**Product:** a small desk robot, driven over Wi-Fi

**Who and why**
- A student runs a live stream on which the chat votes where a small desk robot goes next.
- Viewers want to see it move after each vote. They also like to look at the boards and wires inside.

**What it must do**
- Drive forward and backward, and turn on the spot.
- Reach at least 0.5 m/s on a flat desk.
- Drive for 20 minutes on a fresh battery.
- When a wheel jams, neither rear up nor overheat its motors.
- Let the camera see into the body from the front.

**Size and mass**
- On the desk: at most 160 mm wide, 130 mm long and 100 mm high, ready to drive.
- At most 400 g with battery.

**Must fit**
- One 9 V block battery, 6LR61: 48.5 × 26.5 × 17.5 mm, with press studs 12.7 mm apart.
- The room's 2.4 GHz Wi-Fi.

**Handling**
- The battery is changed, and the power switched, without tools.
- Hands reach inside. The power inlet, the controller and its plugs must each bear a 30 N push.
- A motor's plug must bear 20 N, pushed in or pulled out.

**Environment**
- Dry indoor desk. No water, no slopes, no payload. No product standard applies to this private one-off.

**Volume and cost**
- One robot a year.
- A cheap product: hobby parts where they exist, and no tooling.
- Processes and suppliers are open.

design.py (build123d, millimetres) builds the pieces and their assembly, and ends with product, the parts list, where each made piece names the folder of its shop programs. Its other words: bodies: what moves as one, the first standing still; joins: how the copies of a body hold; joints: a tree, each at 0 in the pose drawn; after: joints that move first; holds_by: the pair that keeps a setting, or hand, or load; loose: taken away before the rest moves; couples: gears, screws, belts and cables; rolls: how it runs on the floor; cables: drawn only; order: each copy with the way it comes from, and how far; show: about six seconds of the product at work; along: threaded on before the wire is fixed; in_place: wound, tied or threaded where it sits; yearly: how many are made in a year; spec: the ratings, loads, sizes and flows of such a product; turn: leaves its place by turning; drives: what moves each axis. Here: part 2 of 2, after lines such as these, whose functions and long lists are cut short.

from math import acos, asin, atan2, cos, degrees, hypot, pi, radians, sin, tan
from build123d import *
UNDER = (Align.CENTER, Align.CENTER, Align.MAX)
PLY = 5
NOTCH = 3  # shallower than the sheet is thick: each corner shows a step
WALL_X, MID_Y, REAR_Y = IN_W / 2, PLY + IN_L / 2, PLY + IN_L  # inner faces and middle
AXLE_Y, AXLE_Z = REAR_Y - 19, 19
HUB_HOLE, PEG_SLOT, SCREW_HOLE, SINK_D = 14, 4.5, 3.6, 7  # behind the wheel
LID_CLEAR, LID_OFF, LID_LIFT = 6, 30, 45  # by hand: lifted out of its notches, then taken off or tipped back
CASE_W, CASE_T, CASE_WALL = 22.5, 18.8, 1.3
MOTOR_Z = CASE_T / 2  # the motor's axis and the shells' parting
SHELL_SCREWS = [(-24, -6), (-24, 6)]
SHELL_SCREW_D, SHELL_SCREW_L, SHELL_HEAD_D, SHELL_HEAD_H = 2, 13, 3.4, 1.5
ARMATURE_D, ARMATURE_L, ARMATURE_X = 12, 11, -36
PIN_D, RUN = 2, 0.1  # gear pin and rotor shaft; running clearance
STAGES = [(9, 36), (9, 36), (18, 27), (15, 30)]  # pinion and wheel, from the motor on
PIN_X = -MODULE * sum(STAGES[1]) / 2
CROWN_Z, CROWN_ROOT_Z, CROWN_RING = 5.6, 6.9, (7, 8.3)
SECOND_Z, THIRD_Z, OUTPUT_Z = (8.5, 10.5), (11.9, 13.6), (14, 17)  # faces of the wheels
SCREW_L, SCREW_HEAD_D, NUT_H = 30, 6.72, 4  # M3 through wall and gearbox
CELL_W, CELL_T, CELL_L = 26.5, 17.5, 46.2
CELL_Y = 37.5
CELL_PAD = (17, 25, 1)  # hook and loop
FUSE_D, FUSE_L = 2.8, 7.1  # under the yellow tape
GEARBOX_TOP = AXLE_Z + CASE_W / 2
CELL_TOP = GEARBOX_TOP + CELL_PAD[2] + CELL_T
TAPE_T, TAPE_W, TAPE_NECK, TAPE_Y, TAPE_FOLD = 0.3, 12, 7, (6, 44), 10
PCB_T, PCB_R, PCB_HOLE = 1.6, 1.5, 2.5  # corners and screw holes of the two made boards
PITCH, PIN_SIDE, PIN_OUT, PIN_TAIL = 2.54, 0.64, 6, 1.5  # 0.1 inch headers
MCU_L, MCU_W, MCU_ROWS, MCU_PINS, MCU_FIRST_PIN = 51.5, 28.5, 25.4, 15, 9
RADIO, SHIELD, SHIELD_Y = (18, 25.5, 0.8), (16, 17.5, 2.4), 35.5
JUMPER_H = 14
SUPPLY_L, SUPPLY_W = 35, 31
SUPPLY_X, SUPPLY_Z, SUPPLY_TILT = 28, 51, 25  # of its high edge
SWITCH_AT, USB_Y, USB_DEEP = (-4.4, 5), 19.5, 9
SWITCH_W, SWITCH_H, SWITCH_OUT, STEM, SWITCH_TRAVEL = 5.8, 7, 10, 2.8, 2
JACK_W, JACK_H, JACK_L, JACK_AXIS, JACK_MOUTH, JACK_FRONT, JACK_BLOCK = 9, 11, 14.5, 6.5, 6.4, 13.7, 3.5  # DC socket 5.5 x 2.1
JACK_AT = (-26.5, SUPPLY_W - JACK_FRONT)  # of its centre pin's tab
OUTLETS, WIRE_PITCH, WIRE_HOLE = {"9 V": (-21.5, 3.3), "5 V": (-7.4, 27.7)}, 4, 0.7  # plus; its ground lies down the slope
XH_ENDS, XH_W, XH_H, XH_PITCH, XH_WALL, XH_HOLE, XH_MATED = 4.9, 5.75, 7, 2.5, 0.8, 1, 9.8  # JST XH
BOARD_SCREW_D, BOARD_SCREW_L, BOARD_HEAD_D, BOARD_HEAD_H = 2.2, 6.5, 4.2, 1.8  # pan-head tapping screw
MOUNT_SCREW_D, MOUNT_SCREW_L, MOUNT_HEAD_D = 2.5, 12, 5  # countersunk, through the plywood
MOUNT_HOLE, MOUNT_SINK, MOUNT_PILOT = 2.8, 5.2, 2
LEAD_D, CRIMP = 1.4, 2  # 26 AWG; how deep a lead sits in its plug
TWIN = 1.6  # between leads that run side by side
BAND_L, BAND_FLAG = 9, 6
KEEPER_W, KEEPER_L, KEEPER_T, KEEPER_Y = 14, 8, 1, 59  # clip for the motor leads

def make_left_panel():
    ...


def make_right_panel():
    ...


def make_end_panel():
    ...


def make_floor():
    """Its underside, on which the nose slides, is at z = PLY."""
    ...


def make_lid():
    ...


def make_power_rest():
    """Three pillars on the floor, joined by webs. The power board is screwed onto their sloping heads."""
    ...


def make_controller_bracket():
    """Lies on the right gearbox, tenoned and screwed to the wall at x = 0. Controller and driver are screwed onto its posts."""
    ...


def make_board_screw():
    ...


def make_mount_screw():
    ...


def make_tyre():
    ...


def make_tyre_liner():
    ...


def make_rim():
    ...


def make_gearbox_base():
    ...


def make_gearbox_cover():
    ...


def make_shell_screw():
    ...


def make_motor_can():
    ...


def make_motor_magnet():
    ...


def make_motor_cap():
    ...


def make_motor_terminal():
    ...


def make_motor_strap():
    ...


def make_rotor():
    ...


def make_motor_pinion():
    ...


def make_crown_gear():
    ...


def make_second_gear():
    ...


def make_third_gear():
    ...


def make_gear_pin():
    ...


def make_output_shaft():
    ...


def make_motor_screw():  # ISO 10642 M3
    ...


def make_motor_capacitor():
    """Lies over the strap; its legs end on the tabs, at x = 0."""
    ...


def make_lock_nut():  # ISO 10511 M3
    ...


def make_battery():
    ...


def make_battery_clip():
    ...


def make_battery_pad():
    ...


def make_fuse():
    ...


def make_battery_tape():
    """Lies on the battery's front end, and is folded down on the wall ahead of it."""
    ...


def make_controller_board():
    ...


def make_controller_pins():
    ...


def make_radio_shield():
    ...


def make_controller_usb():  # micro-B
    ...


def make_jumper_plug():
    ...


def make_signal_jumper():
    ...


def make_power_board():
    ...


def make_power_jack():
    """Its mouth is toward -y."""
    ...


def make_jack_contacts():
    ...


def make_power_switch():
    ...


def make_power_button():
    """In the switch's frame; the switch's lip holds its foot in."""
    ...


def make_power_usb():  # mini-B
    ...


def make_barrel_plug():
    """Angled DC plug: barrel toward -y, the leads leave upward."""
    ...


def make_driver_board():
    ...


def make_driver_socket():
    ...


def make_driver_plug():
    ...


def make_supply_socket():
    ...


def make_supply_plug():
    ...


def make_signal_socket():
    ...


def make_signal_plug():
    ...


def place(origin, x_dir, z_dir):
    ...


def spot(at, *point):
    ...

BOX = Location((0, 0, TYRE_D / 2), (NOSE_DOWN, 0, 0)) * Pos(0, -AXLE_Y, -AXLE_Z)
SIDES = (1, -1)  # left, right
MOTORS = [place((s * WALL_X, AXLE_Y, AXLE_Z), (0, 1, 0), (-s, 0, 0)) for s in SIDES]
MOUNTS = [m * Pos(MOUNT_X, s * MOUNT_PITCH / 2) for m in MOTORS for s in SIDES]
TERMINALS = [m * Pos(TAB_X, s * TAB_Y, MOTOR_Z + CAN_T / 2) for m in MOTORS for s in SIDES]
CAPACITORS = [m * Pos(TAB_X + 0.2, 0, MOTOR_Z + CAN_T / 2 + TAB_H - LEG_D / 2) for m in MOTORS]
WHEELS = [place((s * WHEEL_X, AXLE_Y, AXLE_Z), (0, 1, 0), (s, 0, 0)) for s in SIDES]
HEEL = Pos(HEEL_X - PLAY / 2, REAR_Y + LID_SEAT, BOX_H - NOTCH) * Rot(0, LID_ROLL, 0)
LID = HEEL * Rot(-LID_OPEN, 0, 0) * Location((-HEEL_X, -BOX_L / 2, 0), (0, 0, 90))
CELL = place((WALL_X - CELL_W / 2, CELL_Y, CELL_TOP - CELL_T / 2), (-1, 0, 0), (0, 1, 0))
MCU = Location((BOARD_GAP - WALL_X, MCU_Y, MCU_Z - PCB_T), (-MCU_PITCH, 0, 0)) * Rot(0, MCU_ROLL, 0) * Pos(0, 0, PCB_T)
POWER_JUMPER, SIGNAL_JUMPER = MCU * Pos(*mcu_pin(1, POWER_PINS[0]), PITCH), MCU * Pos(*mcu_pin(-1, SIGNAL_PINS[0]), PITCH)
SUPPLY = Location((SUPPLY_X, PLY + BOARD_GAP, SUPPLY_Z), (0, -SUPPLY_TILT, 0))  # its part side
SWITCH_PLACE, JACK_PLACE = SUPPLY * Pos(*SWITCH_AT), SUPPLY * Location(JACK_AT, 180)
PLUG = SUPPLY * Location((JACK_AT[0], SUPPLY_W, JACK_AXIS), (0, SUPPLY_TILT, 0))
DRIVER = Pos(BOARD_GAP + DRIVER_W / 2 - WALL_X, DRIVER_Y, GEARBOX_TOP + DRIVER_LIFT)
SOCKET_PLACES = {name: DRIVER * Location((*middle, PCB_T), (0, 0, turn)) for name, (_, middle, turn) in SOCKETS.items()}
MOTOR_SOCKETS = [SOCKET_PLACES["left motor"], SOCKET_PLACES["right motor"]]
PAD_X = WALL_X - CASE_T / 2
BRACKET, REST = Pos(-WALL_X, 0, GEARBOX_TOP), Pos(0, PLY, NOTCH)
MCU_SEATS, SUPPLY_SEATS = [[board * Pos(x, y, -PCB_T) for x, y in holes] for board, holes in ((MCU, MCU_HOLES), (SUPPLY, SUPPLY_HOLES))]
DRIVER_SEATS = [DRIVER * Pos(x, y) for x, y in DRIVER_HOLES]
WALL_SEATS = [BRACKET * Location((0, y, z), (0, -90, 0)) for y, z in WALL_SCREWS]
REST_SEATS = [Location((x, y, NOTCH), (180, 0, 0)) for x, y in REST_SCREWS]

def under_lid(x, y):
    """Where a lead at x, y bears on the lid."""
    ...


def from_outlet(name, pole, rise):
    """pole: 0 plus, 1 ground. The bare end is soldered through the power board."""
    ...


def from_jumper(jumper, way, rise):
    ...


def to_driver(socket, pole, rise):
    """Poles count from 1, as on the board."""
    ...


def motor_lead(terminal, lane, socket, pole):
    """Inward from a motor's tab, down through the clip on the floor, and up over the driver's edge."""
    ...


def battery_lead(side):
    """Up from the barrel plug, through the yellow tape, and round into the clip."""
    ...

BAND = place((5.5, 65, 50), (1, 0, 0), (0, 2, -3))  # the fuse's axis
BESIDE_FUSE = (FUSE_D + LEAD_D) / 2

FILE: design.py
LEADS = {
    "5 V": [*from_jumper(POWER_JUMPER, 0, 5), (8, 28, 67), *from_outlet("5 V", 0, 9)[::-1]],
    "controller ground": [*from_jumper(POWER_JUMPER, 1, 5), (6, 30, 65), *from_outlet("5 V", 1, 8)[::-1]],
    "D5": [*from_jumper(SIGNAL_JUMPER, 0, 5), (-16, 39, 66.5), (-4, 40, 54), (-4.3, 41, 33), (-2, 56, 33), (-3, 56, 57), (-15, 70, 58), *to_driver("signals", 4, 5.5)],
    "D18": [*from_jumper(SIGNAL_JUMPER, 1, 5), (-17, 41, 65.5), (-4, 43, 53), (-4.3, 43, 35), (-2, 54, 35), (-4, 54, 57), (-17, 70, 58), *to_driver("signals", 3, 5.5)],
    "D19": [*from_jumper(SIGNAL_JUMPER, 2, 5), (-20, 46, 64), (-21, 54, 56), (-25, 68, 57), *to_driver("signals", 2, 5.5)],
    "D21": [*from_jumper(SIGNAL_JUMPER, 3, 6), under_lid(-26, 54), under_lid(-27, 66), *to_driver("signals", 1, 6)],
    "9 V": [*from_outlet("9 V", 0, 9), (6, 26, 53), (4, 37, 54), under_lid(3, 39), under_lid(-3, 57), *to_driver("supply", 1, 13)],
    "driver ground": [*from_outlet("9 V", 1, 10), (2, 17, 51), (8, 26, 49), (7, 42, 47), (7, 54, 40), (-6, 62, 54), *to_driver("supply", 3, 6)],
    "left motor plus": motor_lead(0, 0.5, "left motor", 1),
    "left motor minus": motor_lead(1, 1.5, "left motor", 2),
    "right motor plus": motor_lead(3, -1.5, "right motor", 2),  # on the other tab, as this motor lies turned over
    "right motor minus": motor_lead(2, -0.5, "right motor", 1),
    "battery plus": [spot(BAND, 0, 0, FUSE_L / 2), *battery_lead(1)[3:]],
    "fused plus": [*battery_lead(1)[:3], spot(BAND, 0, 0, -FUSE_L / 2)],
    "battery minus": battery_lead(-1),
}


def rounded(name):
    """A lead's points and headings, with each corner rounded as widely as its legs allow."""
    corners = [Vector(p) for p in LEADS[name]]
    legs = [b - a for a, b in zip(corners, corners[1:])]
    room = [legs[0].length - CRIMP, *[0.48 * leg.length for leg in legs[1:-1]], legs[-1].length - CRIMP]
    way = [(corners[0], legs[0].normalized())]
    for k, corner in enumerate(corners[1:-1]):
        reach, before, after = min(room[k : k + 2]), legs[k].normalized(), legs[k + 1].normalized()
        way += [(corner - before * reach, before), (corner + after * reach, after)]
    return way + [(corners[-1], legs[-1].normalized())]


def solid_lead(name):
    """A lead that carries something, from its first end."""
    way = [(point - LEADS[name][0], heading) for point, heading in rounded(name)]
    with BuildPart() as lead:
        with BuildLine():
            for k, ((start, heading), (end, _)) in enumerate(zip(way, way[1:])):
                TangentArc(start, end, tangent=heading) if k % 2 else Line(start, end)
        with BuildSketch(Plane(origin=(0, 0, 0), z_dir=way[0][1])):
            Circle(LEAD_D / 2)
        sweep()
    return lead.part


def make_supply_lead():
    wire = solid_lead("9 V")
    with BuildPart() as lead:
        add(wire)
        with Locations(Rot(0, -SUPPLY_TILT, 0)):  # its tinned end and the solder under the board
            Cylinder(WIRE_HOLE / 2, PCB_T, align=UNDER)
            with Locations((0, 0, -PCB_T)):
                Cone(WIRE_HOLE / 2, LEAD_D / 2 + RUN, PIN_TAIL, align=UNDER)
    return lead.part


def make_signal_lead():
    return solid_lead("D21")


def make_red_battery_lead():
    return solid_lead("battery plus")


def make_fused_lead():
    return solid_lead("fused plus")


def make_black_battery_lead():
    return solid_lead("battery minus")


def bundle(wrap):
    """The outline round the fuse and the black lead, under so thick a wrap."""
    big, small, lean = FUSE_D / 2 + wrap, LEAD_D / 2 + wrap, asin((FUSE_D - LEAD_D) / 2 / BESIDE_FUSE)
    side = [(x - r * sin(lean), r * cos(lean)) for x, r in ((0, big), (-BESIDE_FUSE, small))]
    with BuildSketch() as outline:
        Circle(big)
        with Locations((-BESIDE_FUSE, 0)):
            Circle(small)
        Polygon(*side, *[(x, -y) for x, y in reversed(side)], align=None)
    return outline.sketch


def make_lead_tape():
    """Wound round the fuse, its joints and the black lead, its end standing off."""
    with BuildPart() as tape:
        extrude(bundle(2 * TAPE_T) - bundle(0), amount=BAND_L / 2, both=True)
        with Locations((FUSE_D / 2 + TAPE_T, 0)):
            Box(TAPE_T, BAND_FLAG, BAND_L, align=(Align.MIN, Align.MAX, Align.CENTER))
    return tape.part


def make_lead_keeper():
    """Its sprung tongue holds four leads, so that no pull reaches the motors' tabs."""
    tongue, gap = 3 * TWIN, KEEPER_T + LEAD_D
    with BuildPart() as keeper:
        with BuildSketch(Plane.XZ):
            Rectangle(KEEPER_W, KEEPER_T, align=(Align.CENTER, Align.MIN))
            Polygon((-tongue - KEEPER_T, 0), (-tongue, 0), (-tongue, gap), (tongue - KEEPER_T, gap), (tongue + KEEPER_T, gap + KEEPER_T),
                    (tongue + KEEPER_T, gap + 2 * KEEPER_T), (tongue - KEEPER_T, gap + KEEPER_T), (-tongue - KEEPER_T, gap + KEEPER_T), align=None)
        extrude(amount=KEEPER_L / 2, both=True)
    return keeper.part


if __name__ == "__main__":
    end_panel, board_screw, mount_screw = make_end_panel(), make_board_screw(), make_mount_screw()
    rim, tyre, liner = make_rim(), make_tyre(), make_tyre_liner()
    base, cover, shell_screw, strap = make_gearbox_base(), make_gearbox_cover(), make_shell_screw(), make_motor_strap()
    can, magnet, cap, terminal, rotor = make_motor_can(), make_motor_magnet(), make_motor_cap(), make_motor_terminal(), make_rotor()
    pinion, crown, second, third = make_motor_pinion(), make_crown_gear(), make_second_gear(), make_third_gear()
    gear_pin, shaft, screw, nut = make_gear_pin(), make_output_shaft(), make_motor_screw(), make_lock_nut()
    socket, plug, capacitor = make_driver_socket(), make_driver_plug(), make_motor_capacitor()
    assembly = Compound(children=[
        BOX * place((0, MID_Y, NOTCH), (0, 1, 0), (0, 0, -1)) * make_floor(),  # Floor-1
        BOX * place((WALL_X, MID_Y, 0), (0, 1, 0), (1, 0, 0)) * make_left_panel(),  # Left panel-1
        BOX * place((-WALL_X, MID_Y, 0), (0, -1, 0), (-1, 0, 0)) * make_right_panel(),  # Right panel-1
        *[BOX * Location((0, y + PLY, 0), (90, 0, 0)) * end_panel for y in (0, REAR_Y)],  # End panel
        BOX * LID * make_lid(),  # Lid-1
        BOX * REST * make_power_rest(),  # Power rest-1
        BOX * BRACKET * make_controller_bracket(),  # Controller bracket-1
        *[BOX * at * Pos(0, 0, PLY - (MOUNT_SINK - MOUNT_HEAD_D) / 2) * mount_screw for at in REST_SEATS + WALL_SEATS],  # Mount screw
        *[BOX * at * Pos(0, 0, PCB_T) * board_screw for at in SUPPLY_SEATS + DRIVER_SEATS + MCU_SEATS],  # Board screw
        *[BOX * at * rim for at in WHEELS],  # Rim
        *[BOX * at * tyre for at in WHEELS],  # Tyre
        *[BOX * at * liner for at in WHEELS],  # Tyre liner
        *[BOX * at * base for at in MOTORS],  # Gearbox base
        *[BOX * at * cover for at in MOTORS],  # Gearbox cover
        *[BOX * at * Pos(x, y, CASE_T - SHELL_HEAD_H) * shell_screw for at in MOTORS for x, y in SHELL_SCREWS],  # Shell screw
        *[BOX * at * can for at in MOTORS],  # Motor can
        *[BOX * at * turn * magnet for at in MOTORS for turn in (Pos(), Location((0, 0, CASE_T), (180, 0, 0)))],  # Motor magnet
        *[BOX * at * cap for at in MOTORS],  # Motor cap
        *[BOX * at * terminal for at in TERMINALS],  # Motor terminal
        *[BOX * at * strap for at in MOTORS],  # Motor strap
        *[BOX * at * rotor for at in MOTORS],  # Rotor
        *[BOX * at * pinion for at in MOTORS],  # Motor pinion
        *[BOX * at * Pos(PIN_X, 0) * gear_pin for at in MOTORS],  # Gear pin
        *[BOX * at * Pos(PIN_X, 0) * crown for at in MOTORS],  # Crown gear
        *[BOX * at * second for at in MOTORS],  # Second gear
        *[BOX * at * Pos(PIN_X, 0) * third for at in MOTORS],  # Third gear
        *[BOX * at * shaft for at in MOTORS],  # Output shaft
        *[BOX * at * Location((0, 0, (SINK_D - SCREW_HEAD_D) / 2 - PLY), (180, 0, 0)) * screw for at in MOUNTS],  # Motor screw
        *[BOX * at * Pos(0, 0, CASE_T) * nut for at in MOUNTS],  # Lock nut
        *[BOX * at * capacitor for at in CAPACITORS],  # Motor capacitor
        BOX * Pos(0, KEEPER_Y, NOTCH) * make_lead_keeper(),  # Lead keeper-1
        BOX * Pos(PAD_X, AXLE_Y - CELL_PAD[1] / 2, GEARBOX_TOP) * make_battery_pad(),  # Battery pad-1
        BOX * CELL * make_battery(),  # Battery-1
        BOX * CELL * Pos(0, 0, CELL_L) * make_battery_clip(),  # Battery clip-1
        BOX * Pos(WALL_X, CELL_Y, CELL_TOP) * make_battery_tape(),  # Battery tape-1
        BOX * PLUG * make_barrel_plug(),  # Barrel plug-1
        BOX * SUPPLY * Pos(0, 0, -PCB_T) * make_power_board(),  # Power board-1
        BOX * JACK_PLACE * make_power_jack(),  # Power jack-1
        BOX * JACK_PLACE * make_jack_contacts(),  # Jack contacts-1
        BOX * SWITCH_PLACE * make_power_switch(),  # Power switch-1
        BOX * SWITCH_PLACE * make_power_button(),  # Power button-1
        BOX * SUPPLY * Location((0, USB_Y, 0), (0, 0, 90)) * make_power_usb(),  # Power USB-1
        BOX * MCU * make_controller_board(),  # Controller board-1
        BOX * MCU * make_controller_pins(),  # Controller pins-1
        BOX * MCU * Pos(MCU_W / 2, SHIELD_Y, -PCB_T - RADIO[2]) * make_radio_shield(),  # Radio shield-1
        BOX * MCU * Location((MCU_W / 2, 0, -PCB_T), (0, 180, 0)) * make_controller_usb(),  # Controller USB-1
        BOX * POWER_JUMPER * make_jumper_plug(),  # Jumper plug-1
        BOX * SIGNAL_JUMPER * make_signal_jumper(),  # Signal jumper-1
        BOX * DRIVER * make_driver_board(),  # Driver board-1
        *[BOX * at * socket for at in MOTOR_SOCKETS],  # Driver socket
        *[BOX * at * plug for at in MOTOR_SOCKETS],  # Driver plug
        BOX * SOCKET_PLACES["supply"] * make_supply_socket(),  # Supply socket-1
        BOX * SOCKET_PLACES["supply"] * make_supply_plug(),  # Supply plug-1
        BOX * SOCKET_PLACES["signals"] * make_signal_socket(),  # Signal socket-1
        BOX * SOCKET_PLACES["signals"] * make_signal_plug(),  # Signal plug-1
        BOX * Pos(LEADS["9 V"][0]) * make_supply_lead(),  # Supply lead-1
        BOX * Pos(LEADS["D21"][0]) * make_signal_lead(),  # Signal lead-1
        BOX * Pos(LEADS["battery plus"][0]) * make_red_battery_lead(),  # Red battery lead-1
        BOX * BAND * make_fuse(),  # Fuse-1
        BOX * Pos(LEADS["fused plus"][0]) * make_fused_lead(),  # Fused lead-1
        BOX * Pos(LEADS["battery minus"][0]) * make_black_battery_lead(),  # Black battery lead-1
        BOX * BAND * make_lead_tape(),  # Lead tape-1
    ])


# ======== The product
def point(at, *local):
    return list(spot(BOX * at, *local))


def heading(at, *local):
    return list(spot(BOX * at, *local) - spot(BOX * at, 0, 0, 0))


def bought(name, material, finish, grams, **more):
    return {"bought": name, "material": material, "finish": finish, "grams": grams, **more}


def copies(name, count, first=1):
    return [f"{name}-{k}" for k in range(first, first + count)]


def cable(name, colour):
    return {"d": LEAD_D, "finish": f"{colour} plastic", "through": [["chassis", point(Pos(), *p), heading(Pos(), *h)] for p, h in rounded(name)]}


def gear_train(n, side):
    """Bodies, joints and couples of one drive, from the wheel back to the rotor."""
    motor = MOTORS[n - 1]
    bodies = {
        f"{side} wheel": [f"Output shaft-{n}", f"Rim-{n}", f"Tyre-{n}", f"Tyre liner-{n}"],
        f"{side} third gear": [f"Third gear-{n}"],
        f"{side} second gear": [f"Second gear-{n}"],
        f"{side} crown gear": [f"Crown gear-{n}"],
        f"{side} rotor": [f"Rotor-{n}", f"Motor pinion-{n}"],
    }
    names = list(bodies)
    centres = [(0, 0, MOTOR_Z), (PIN_X, 0, THIRD_Z[1]), (0, 0, SECOND_Z[1]), (PIN_X, 0, CROWN_ROOT_Z), (ARMATURE_X, 0, MOTOR_Z)]
    axes = [LEFT] * 4 + [heading(motor, -SIDES[n - 1], 0, 0)]
    gears = [f"{gear}-{n}" for gear in ("Output shaft", "Third gear", "Second gear", "Crown gear", "Motor pinion")]
    joints = [{"name": name, "type": "hinge", "on": "chassis", "moves": name, "at": point(motor, *centre), "axis": axis}
              for name, centre, axis in zip(names, centres, axes)]
    couples = [{"follows": names[k + 1], "drive": names[k], "ratio": -wheel / pinion, "between": [gears[k + 1], gears[k]]}
               for k, (pinion, wheel) in enumerate(reversed(STAGES))]
    return bodies, joints, couples


def drive_steps(n, side, *more):
    """A side panel with its gear motor screwed on; the wheel is pressed on while the inner shaft end stands on the bench."""
    inward, outward = heading(MOTORS[n - 1], 0, 0, 1), heading(MOTORS[n - 1], 0, 0, -1)
    unit = [f"{name}-{n}" for name in ("Gearbox base", "Gearbox cover", "Motor can", "Motor cap", "Motor strap", "Rotor", "Motor pinion",
                                      "Gear pin", "Crown gear", "Second gear", "Third gear", "Output shaft")]
    unit += [copy for name in ("Shell screw", "Motor magnet", "Motor terminal") for copy in copies(name, 2, 2 * n - 1)]
    return [{"group": f"{side} side", "steps": [
                {"put": [PANELS[n]]},
                {"put": unit, "from": inward, "travel": 20},
                {"put": copies("Motor screw", 2, 2 * n - 1), "from": outward, "travel": 35},
                {"put": copies("Lock nut", 2, 2 * n - 1), "from": inward, "travel": 12},
                {"put": [f"Motor capacitor-{n}"], "from": inward, "travel": 10},
                *more,
                {"put": [f"Rim-{n}", f"Tyre-{n}", f"Tyre liner-{n}"], "from": outward, "travel": 15}]},
            {"put": [f"@{side} side"], "from": outward, "travel": 45}]


LEFT = [1, 0, 0]
UP, DOWN, REAR, FRONT = heading(Pos(), 0, 0, 1), heading(Pos(), 0, 0, -1), heading(Pos(), 0, 1, 0), heading(Pos(), 0, -1, 0)
OFF_SUPPLY, OFF_MCU = heading(SUPPLY, 0, 0, 1), heading(MCU, 0, 0, 1)
TRAINS = [gear_train(1, "left"), gear_train(2, "right")]
GEAR_MOTOR = "TT gear motor with 48:1 gearbox, 3-6 V, 200 rpm, 1 A at stall, shaft on both sides"
WHEEL = "hobby wheel 65 x 26 for TT gear motors, five spokes, rubber tyre"
CONTROLLER = "ESP32 Wi-Fi controller board, 30 pins, 5 V 0.25 A, 3.3 V logic"
JACK = "DC barrel socket 5.5 x 2.1, for boards, 24 V 2.5 A"
SWITCH = "PCB latching push switch 5.8 x 5.8, self-locking"
PANELS = ["Floor-1", "Left panel-1", "Right panel-1", "End panel-1", "End panel-2"]
SOCKET_COPIES = ["Signal socket-1", "Supply socket-1", *copies("Driver socket", 2)]
PLUG_COPIES = ["Signal plug-1", "Supply plug-1", *copies("Driver plug", 2)]
SUPPLY_SCREWS, DRIVER_SCREWS, MCU_SCREWS = copies("Board screw", 3), copies("Board screw", 4, 4), copies("Board screw", 4, 8)
WOOD, PRINTED = {"material": "plywood", "finish": "oak"}, {"material": "PETG", "finish": "black plastic"}

product = {
    "name": "Laser-cut two-wheel robot",
    "yearly": 1,
    "pieces": {
        "Floor": {"folder": "floor", **WOOD},
        "Left panel": {"folder": "left_panel", **WOOD},
        "Right panel": {"folder": "right_panel", **WOOD},
        "End panel": {"folder": "end_panel", **WOOD},
        "Lid": {"folder": "lid", **WOOD},
        "Power rest": {"folder": "power_rest", **PRINTED},
        "Controller bracket": {"folder": "controller_bracket", **PRINTED},
        "Power board": {"folder": "power_board", "material": "FR4", "finish": "black"},
        "Driver board": {"folder": "driver_board", "material": "FR4", "finish": "black"},
        "Rim": bought(WHEEL, "abs", "#656762 plastic", 13),
        "Tyre": bought(WHEEL, "rubber", "black rubber", 20),
        "Tyre liner": bought(WHEEL, "foam", "dark grey plastic", 1),
        "Gearbox base": bought(GEAR_MOTOR, "abs", "yellow plastic", 3.5),
        "Gearbox cover": bought(GEAR_MOTOR, "abs", "yellow plastic", 3.1),
        "Shell screw": bought(GEAR_MOTOR, "steel", "blackened steel", 0.4),
        "Motor can": bought(GEAR_MOTOR, "zinc steel", "zinc steel", 6.5),
        "Motor magnet": bought(GEAR_MOTOR, "ferrite", "dark grey plastic", 2.2),
        "Motor cap": bought(GEAR_MOTOR, "nylon", "black plastic", 1.2),
        "Motor terminal": bought(GEAR_MOTOR, "brass", "brass", 0.015),
        "Motor strap": bought(GEAR_MOTOR, "pc", "clear", 0.4, flexible=True),
        "Rotor": bought(GEAR_MOTOR, "steel and copper", "copper", 6.8),
        "Motor pinion": bought(GEAR_MOTOR, "acetal", "white plastic", 0.05),
        "Gear pin": bought(GEAR_MOTOR, "steel", "steel", 0.4),
        "Crown gear": bought(GEAR_MOTOR, "acetal", "white plastic", 0.5),
        "Second gear": bought(GEAR_MOTOR, "acetal", "white plastic", 0.8),
        "Third gear": bought(GEAR_MOTOR, "acetal", "white plastic", 0.6),
        "Output shaft": bought(GEAR_MOTOR, "nylon", "white plastic", 1.4),
        "Motor screw": {"bought": f"ISO10642 M3x{SCREW_L}"},
        "Lock nut": {"bought": "ISO10511 M3"},
        "Mount screw": {"bought": f"WOOD {MOUNT_SCREW_D}x{MOUNT_SCREW_L}"},
        "Board screw": {"bought": f"TAPPING {BOARD_SCREW_D}x{BOARD_SCREW_L}", "finish": "blackened steel"},
        "Motor capacitor": bought("ceramic disc capacitor 100 nF 50 V", "ceramic", "#c88a3c plastic", 0.15),
        "Lead keeper": bought("wire clip 14 x 8, self-adhesive", "nylon", "black plastic", 0.25),
        "Battery": bought("9 V battery 6LR61 alkaline, 0.55 Ah", "steel case with cells", "#1c1c2e paint", 46),
        "Battery clip": bought("snap clip for a 9 V battery", "pvc", "black plastic", 2.4),
        "Battery pad": bought("hook-and-loop tape, self-adhesive, 1 mm when closed", "nylon fabric", "black plastic", 0.3),
        "Battery tape": bought("cloth tape, grey", "fabric", "grey plastic", 0.15, flexible=True),
        "Fuse": bought("axial fuse 2.8 x 7.1, 1.5 A fast, 125 V", "ceramic", "green plastic", 0.2),
        "Barrel plug": bought("DC barrel plug 5.5 x 2.1, angled, 2 A", "pvc", "black plastic", 2.5),
        "Power jack": bought(JACK, "pbt", "black plastic", 1.23),
        "Jack contacts": bought(JACK, "brass, nickel-plated", "nickel", 0.42),
        "Power switch": bought(SWITCH, "pa66", "white plastic", 0.4),
        "Power button": bought(SWITCH, "pom", "white plastic", 0.05),
        "Power USB": bought("USB mini-B socket for boards, 1 A", "nickel steel", "nickel", 0.8),
        "Controller board": bought(CONTROLLER, "FR4", "black plastic", 6.5),
        "Controller pins": bought(CONTROLLER, "brass", "nickel", 0.6),
        "Radio shield": bought(CONTROLLER, "nickel steel", "nickel", 1.5),
        "Controller USB": bought(CONTROLLER, "nickel steel", "nickel", 0.3),
        "Jumper plug": bought("jumper plug, female, three ways, one blocked as a key, 2.54 pitch, 3 A", "nylon with brass contacts", "black plastic", 0.4),
        "Signal jumper": bought("jumper plug, female, four poles, 2.54 pitch, 3 A", "nylon with brass contacts", "black plastic", 0.6),
        "Driver socket": bought("JST XH board socket B2B-XH-A, two poles, 3 A", "nylon with brass pins", "black plastic", 0.3),
        "Driver plug": bought("JST XH plug XHP-2, two poles, 3 A", "nylon with brass contacts", "black plastic", 0.25),
        "Supply socket": bought("JST XH board socket B3B-XH-A, three poles, 3 A", "nylon with brass pins", "black plastic", 0.4),
        "Supply plug": bought("JST XH plug XHP-3, three poles, 3 A", "nylon with brass contacts", "black plastic", 0.3),
        "Signal socket": bought("JST XH board socket B4B-XH-A, four poles, 3 A", "nylon with brass pins", "black plastic", 0.5),
        "Signal plug": bought("JST XH plug XHP-4, four poles, 3 A", "nylon with brass contacts", "black plastic", 0.45),
        "Supply lead": bought("hook-up wire 26 AWG, red", "copper wire in pvc", "red plastic", 0.4, flexible=True),
        "Signal lead": bought("hook-up wire 26 AWG, orange", "copper wire in pvc", "orange plastic", 0.3, flexible=True),
        "Red battery lead": bought("hook-up wire 26 AWG, red", "copper wire in pvc", "red plastic", 0.12, flexible=True),
        "Fused lead": bought("hook-up wire 26 AWG, red", "copper wire in pvc", "red plastic", 0.12, flexible=True),
        "Black battery lead": bought("hook-up wire 26 AWG, black", "copper wire in pvc", "black plastic", 0.25, flexible=True),
        "Lead tape": bought("insulating tape, yellow", "pvc", "yellow plastic", 0.1, flexible=True),
    },
    "bodies": {"chassis": PANELS, "lid": ["Lid-1"], "button": ["Power button-1"], **TRAINS[0][0], **TRAINS[1][0]},
    "joins": [
        # Hot glue in the box's finger joints
        *[["Floor-1", wall, "glue"] for wall in PANELS[1:]],
        *[[side, end, "glue"] for side in PANELS[1:3] for end in PANELS[3:]],
        *[[f"Rim-{n}", f"Output shaft-{n}", "press"] for n in (1, 2)],  # 0.1 tight as sold; the flats carry the torque
        *[[f"Motor capacitor-{n}", tab, "solder"] for n in (1, 2) for tab in copies("Motor terminal", 2, 2 * n - 1)],
        # Hook and loop: only the halves are stuck on. The battery lifts off to be changed
        ["Battery pad-1", "Gearbox base-1", "glue"], ["Battery pad-1", "Battery-1", "glue"],
        # Self-adhesive, and peeled off by hand
        ["Battery tape-1", "Battery-1", "glue"], ["Battery tape-1", "Left panel-1", "glue"], ["Lead keeper-1", "Floor-1", "glue"],
        # Sprung contacts, plugged and pulled by hand
        ["Battery clip-1", "Battery-1", "press"], ["Barrel plug-1", "Jack contacts-1", "press"],
        *[[jumper, "Controller pins-1", "press"] for jumper in ("Jumper plug-1", "Signal jumper-1")],
        *[[plug, socket, "press"] for plug, socket in zip(PLUG_COPIES, SOCKET_COPIES)],
        *[[part, "Power board-1", "solder"] for part in ("Power jack-1", "Power switch-1", "Power USB-1", "Supply lead-1")],
        ["Radio shield-1", "Controller board-1", "solder"], ["Controller USB-1", "Controller board-1", "solder"],
        *[[socket, "Driver board-1", "solder"] for socket in SOCKET_COPIES],
        ["Supply lead-1", "Supply plug-1", "crimp"], ["Signal lead-1", "Signal jumper-1", "crimp"], ["Signal lead-1", "Signal plug-1", "crimp"],
        *[[lead, "Battery clip-1", "crimp"] for lead in ("Red battery lead-1", "Black battery lead-1")],
        *[[lead, "Barrel plug-1", "solder"] for lead in ("Fused lead-1", "Black battery lead-1")],
        *[[lead, "Fuse-1", "solder"] for lead in ("Red battery lead-1", "Fused lead-1")],
        ["Lead tape-1", "Black battery lead-1", "tie"], ["Lead tape-1", "Fuse-1", "glue"],  # wound round both, its sticky side inward
    ],
    "joints": [
        *TRAINS[0][1], *TRAINS[1][1],
        # The lid has no hinge or guide: it lies in the rear notches and on two leads, and a hand lifts and tips it
        {"name": "lid", "type": "turn-slide", "on": "chassis", "moves": "lid", "at": point(HEEL, 0, 0, 0), "axis": UP, "about": heading(HEEL, -1, 0, 0),
         "range": {"slide": [0, LID_OFF], "turn": [0, LID_LIFT]}, "after": {"lid.slide": LID_CLEAR}, "loose": True, "holds_by": "hand"},
        {"name": "switch", "type": "slide", "on": "chassis", "moves": "button", "at": point(SWITCH_PLACE, 0, 0, SWITCH_OUT), "axis": heading(SUPPLY, 0, 0, -1),
         "range": [0, SWITCH_TRAVEL], "holds_by": ["Power switch-1", "Power button-1"]},
    ],
    "couples": [*TRAINS[0][2], *TRAINS[1][2]],
    # The gear motor's own figures at 6 V. Its driver's current limit lets a wheel use 0.028 N m of the peak, so that the box can't rear
    "drives": [{"joint": f"{side} wheel", "by": [f"Motor can-{n}", f"Rotor-{n}"], "rated": 0.02, "peak": 0.078, "speed": 1200, "brake": False}
               for n, side in ((1, "left"), (2, "right"))],
    "rolls": {"along": [0, -1, 0], "wheels": [["left wheel", "Tyre-1"], ["right wheel", "Tyre-2"]]},
    # Battery: 6LR61 of about 2 ohms. Clip, red lead, 1.5 A fuse, fused lead and barrel plug bring it to the power board; the black lead
    #   is the return, and all grounds meet on that board. Its switch cuts both rails, and is the robot's only stop button.
    # Switched 9 V rail: supply lead (red) and purple ground to the driver's three-pole socket. Running, the battery gives 0.5 A at
    #   about 8 V; with both motors starting or jammed, 1.1 A at most, and a fresh one still holds 7 V.
    # 5 V rail: the power board's step-down converter, 2 A; red and black leads to the controller's VIN and GND, 0.25 A. The controller
    #   needs 4.5 V, which it has through a start until the battery's idle voltage is down to 6.7 V.
    # 3.3 V rail: the controller's own regulator. D5 (grey) and D18 (orange) set the left motor's way and speed, D19 (orange) and
    #   D21 (signal lead) the right's, through the four-pole socket. Pull-downs hold both motors off; each run is timed, and ends by itself.
    # Left motor: bridge A of the DRV8833, 1.5 A, two-pole socket, red and black. Right motor: bridge B, the other one, white and black.
    #   Each has 100 nF across its tabs and takes 0.24 A running. Its bridge chops at 0.47 A, so that a jammed motor takes 1.3 W, not 6.
    # Pulses of 75% give a motor 5.7 V and the robot 0.58 m/s. The nose drags with 0.007 N m a wheel. Both wheels together give
    #   0.057 N m, and 0.074 at the limit's upper tolerance; the box's weight holds its nose down with 0.077 N m.
    # Stops coast, and it backs at half speed. Plugs bear 2 A or more. There is no brake, encoder, sensor or fan.
    "cables": [
        cable("5 V", "red"), cable("controller ground", "black"), cable("driver ground", "purple"),
        cable("D5", "grey"), cable("D18", "orange"), cable("D19", "orange"),
        cable("left motor plus", "red"), cable("left motor minus", "black"),
        cable("right motor plus", "white"), cable("right motor minus", "black"),
    ],
    "order": [
        {"put": ["Floor-1"]},
        {"put": ["Power rest-1", "Lead keeper-1"], "from": UP, "travel": 15},
        {"put": copies("Mount screw", len(REST_SEATS)), "from": DOWN, "travel": 15},
        *drive_steps(1, "left"),
        *drive_steps(2, "right", {"put": ["Controller bracket-1"], "path": [heading(Pos(), PLY + 1, 0, 0), heading(Pos(), 0, 0, 25)]},
                     {"put": copies("Mount screw", len(WALL_SEATS), len(REST_SEATS) + 1), "from": [-1, 0, 0], "travel": 15}),
        {"put": ["End panel-1"], "from": FRONT, "travel": 15},
        {"put": ["End panel-2"], "from": REAR, "travel": 15},
        {"group": "supply", "steps": [
            {"put": ["Power board-1"]},
            {"put": ["Power jack-1", "Jack contacts-1", "Power USB-1"], "from": OFF_SUPPLY, "travel": 10},
            {"put": ["Power switch-1", "Power button-1"], "from": OFF_SUPPLY, "travel": 10}]},
        {"put": ["@supply"], "from": UP, "travel": 25},
        {"put": SUPPLY_SCREWS, "from": OFF_SUPPLY, "travel": 15},
        {"put": ["Barrel plug-1"], "path": [heading(Pos(), 0, 12, 0), heading(Pos(), 0, 0, 25)]},
        {"group": "driver", "steps": [{"put": ["Driver board-1"]}, {"put": SOCKET_COPIES, "from": UP, "travel": 10}]},
        {"put": ["@driver"], "from": UP, "travel": 30},
        {"put": DRIVER_SCREWS, "from": UP, "travel": 25},
        {"put": [*PLUG_COPIES, "Battery pad-1"], "from": UP, "travel": 25},
        # The controller gets its first firmware through its USB socket before it goes in, and later ones over Wi-Fi
        {"put": ["Controller board-1", "Controller pins-1", "Radio shield-1", "Controller USB-1"], "from": OFF_MCU, "travel": 25},
        {"put": MCU_SCREWS, "from": OFF_MCU, "travel": 15},
        {"put": ["Jumper plug-1", "Signal jumper-1"], "from": OFF_MCU, "travel": 15},
        {"group": "battery", "steps": [{"put": ["Battery-1"]}, {"put": ["Battery clip-1"], "from": REAR, "travel": 10}]},
        {"put": ["@battery"], "from": UP, "travel": 30},
        {"put": ["Battery tape-1"], "from": UP, "travel": 20},
        # The leads come ready made with their plugs and the fuse, and are bent into place by hand
        *[{"put": [lead], "in_place": "threaded"} for lead in ("Supply lead-1", "Signal lead-1", "Black battery lead-1", "Red battery lead-1")],
        {"put": ["Fuse-1"], "from": heading(BAND, 0, 0, -1), "travel": 10},
        {"put": ["Fused lead-1"], "in_place": "threaded"},
        {"put": ["Lead tape-1"], "in_place": "wound"},
        {"put": ["Lid-1"], "from": UP, "travel": 30},
    ],
    "show": [
        {"move": {"lid.slide": LID_CLEAR}, "seconds": 0.3},  # the lid is lifted and tipped back to reach the switch
        {"move": {"lid.turn": LID_LIFT}, "seconds": 0.6},
        {"move": {"switch": SWITCH_TRAVEL}, "seconds": 0.3},
        {"move": {"lid.turn": 0}, "seconds": 0.6},
        {"move": {"lid.slide": 0}, "seconds": 0.3},
        {"move": {"roll": 200}, "seconds": 1.6},
        {"move": {"roll": 100}, "seconds": 1.2},
        {"move": {"roll": 300}, "seconds": 1.6},
    ],
    "spec": {
        "grams": 305, "volts": 9,
        "loads": [{"on": "Power board-1", "newtons": 30, "way": heading(SUPPLY, 0, 0, -1), "at": point(SUPPLY, JACK_AT[0], SUPPLY_W, JACK_H)},  # a thumb
                  {"on": "Controller board-1", "newtons": 30, "way": heading(MCU, 0, 0, -1), "at": point(MCU, MCU_W / 2, SHIELD_Y, 0)},
                  {"on": "Jumper plug-1", "newtons": 30, "way": DOWN, "at": point(POWER_JUMPER, 0, 0, JUMPER_H)},  # a finger, or a hand on the lid
                  *[{"on": "Driver socket-2", "newtons": 20, "way": way, "at": point(MOTOR_SOCKETS[1], 0, 0, XH_H)} for way in (UP, DOWN)],  # its plug
                  *[{"joint": f"{side} wheel", "newton_metres": 0.078} for side in ("left", "right")]],
    },
}
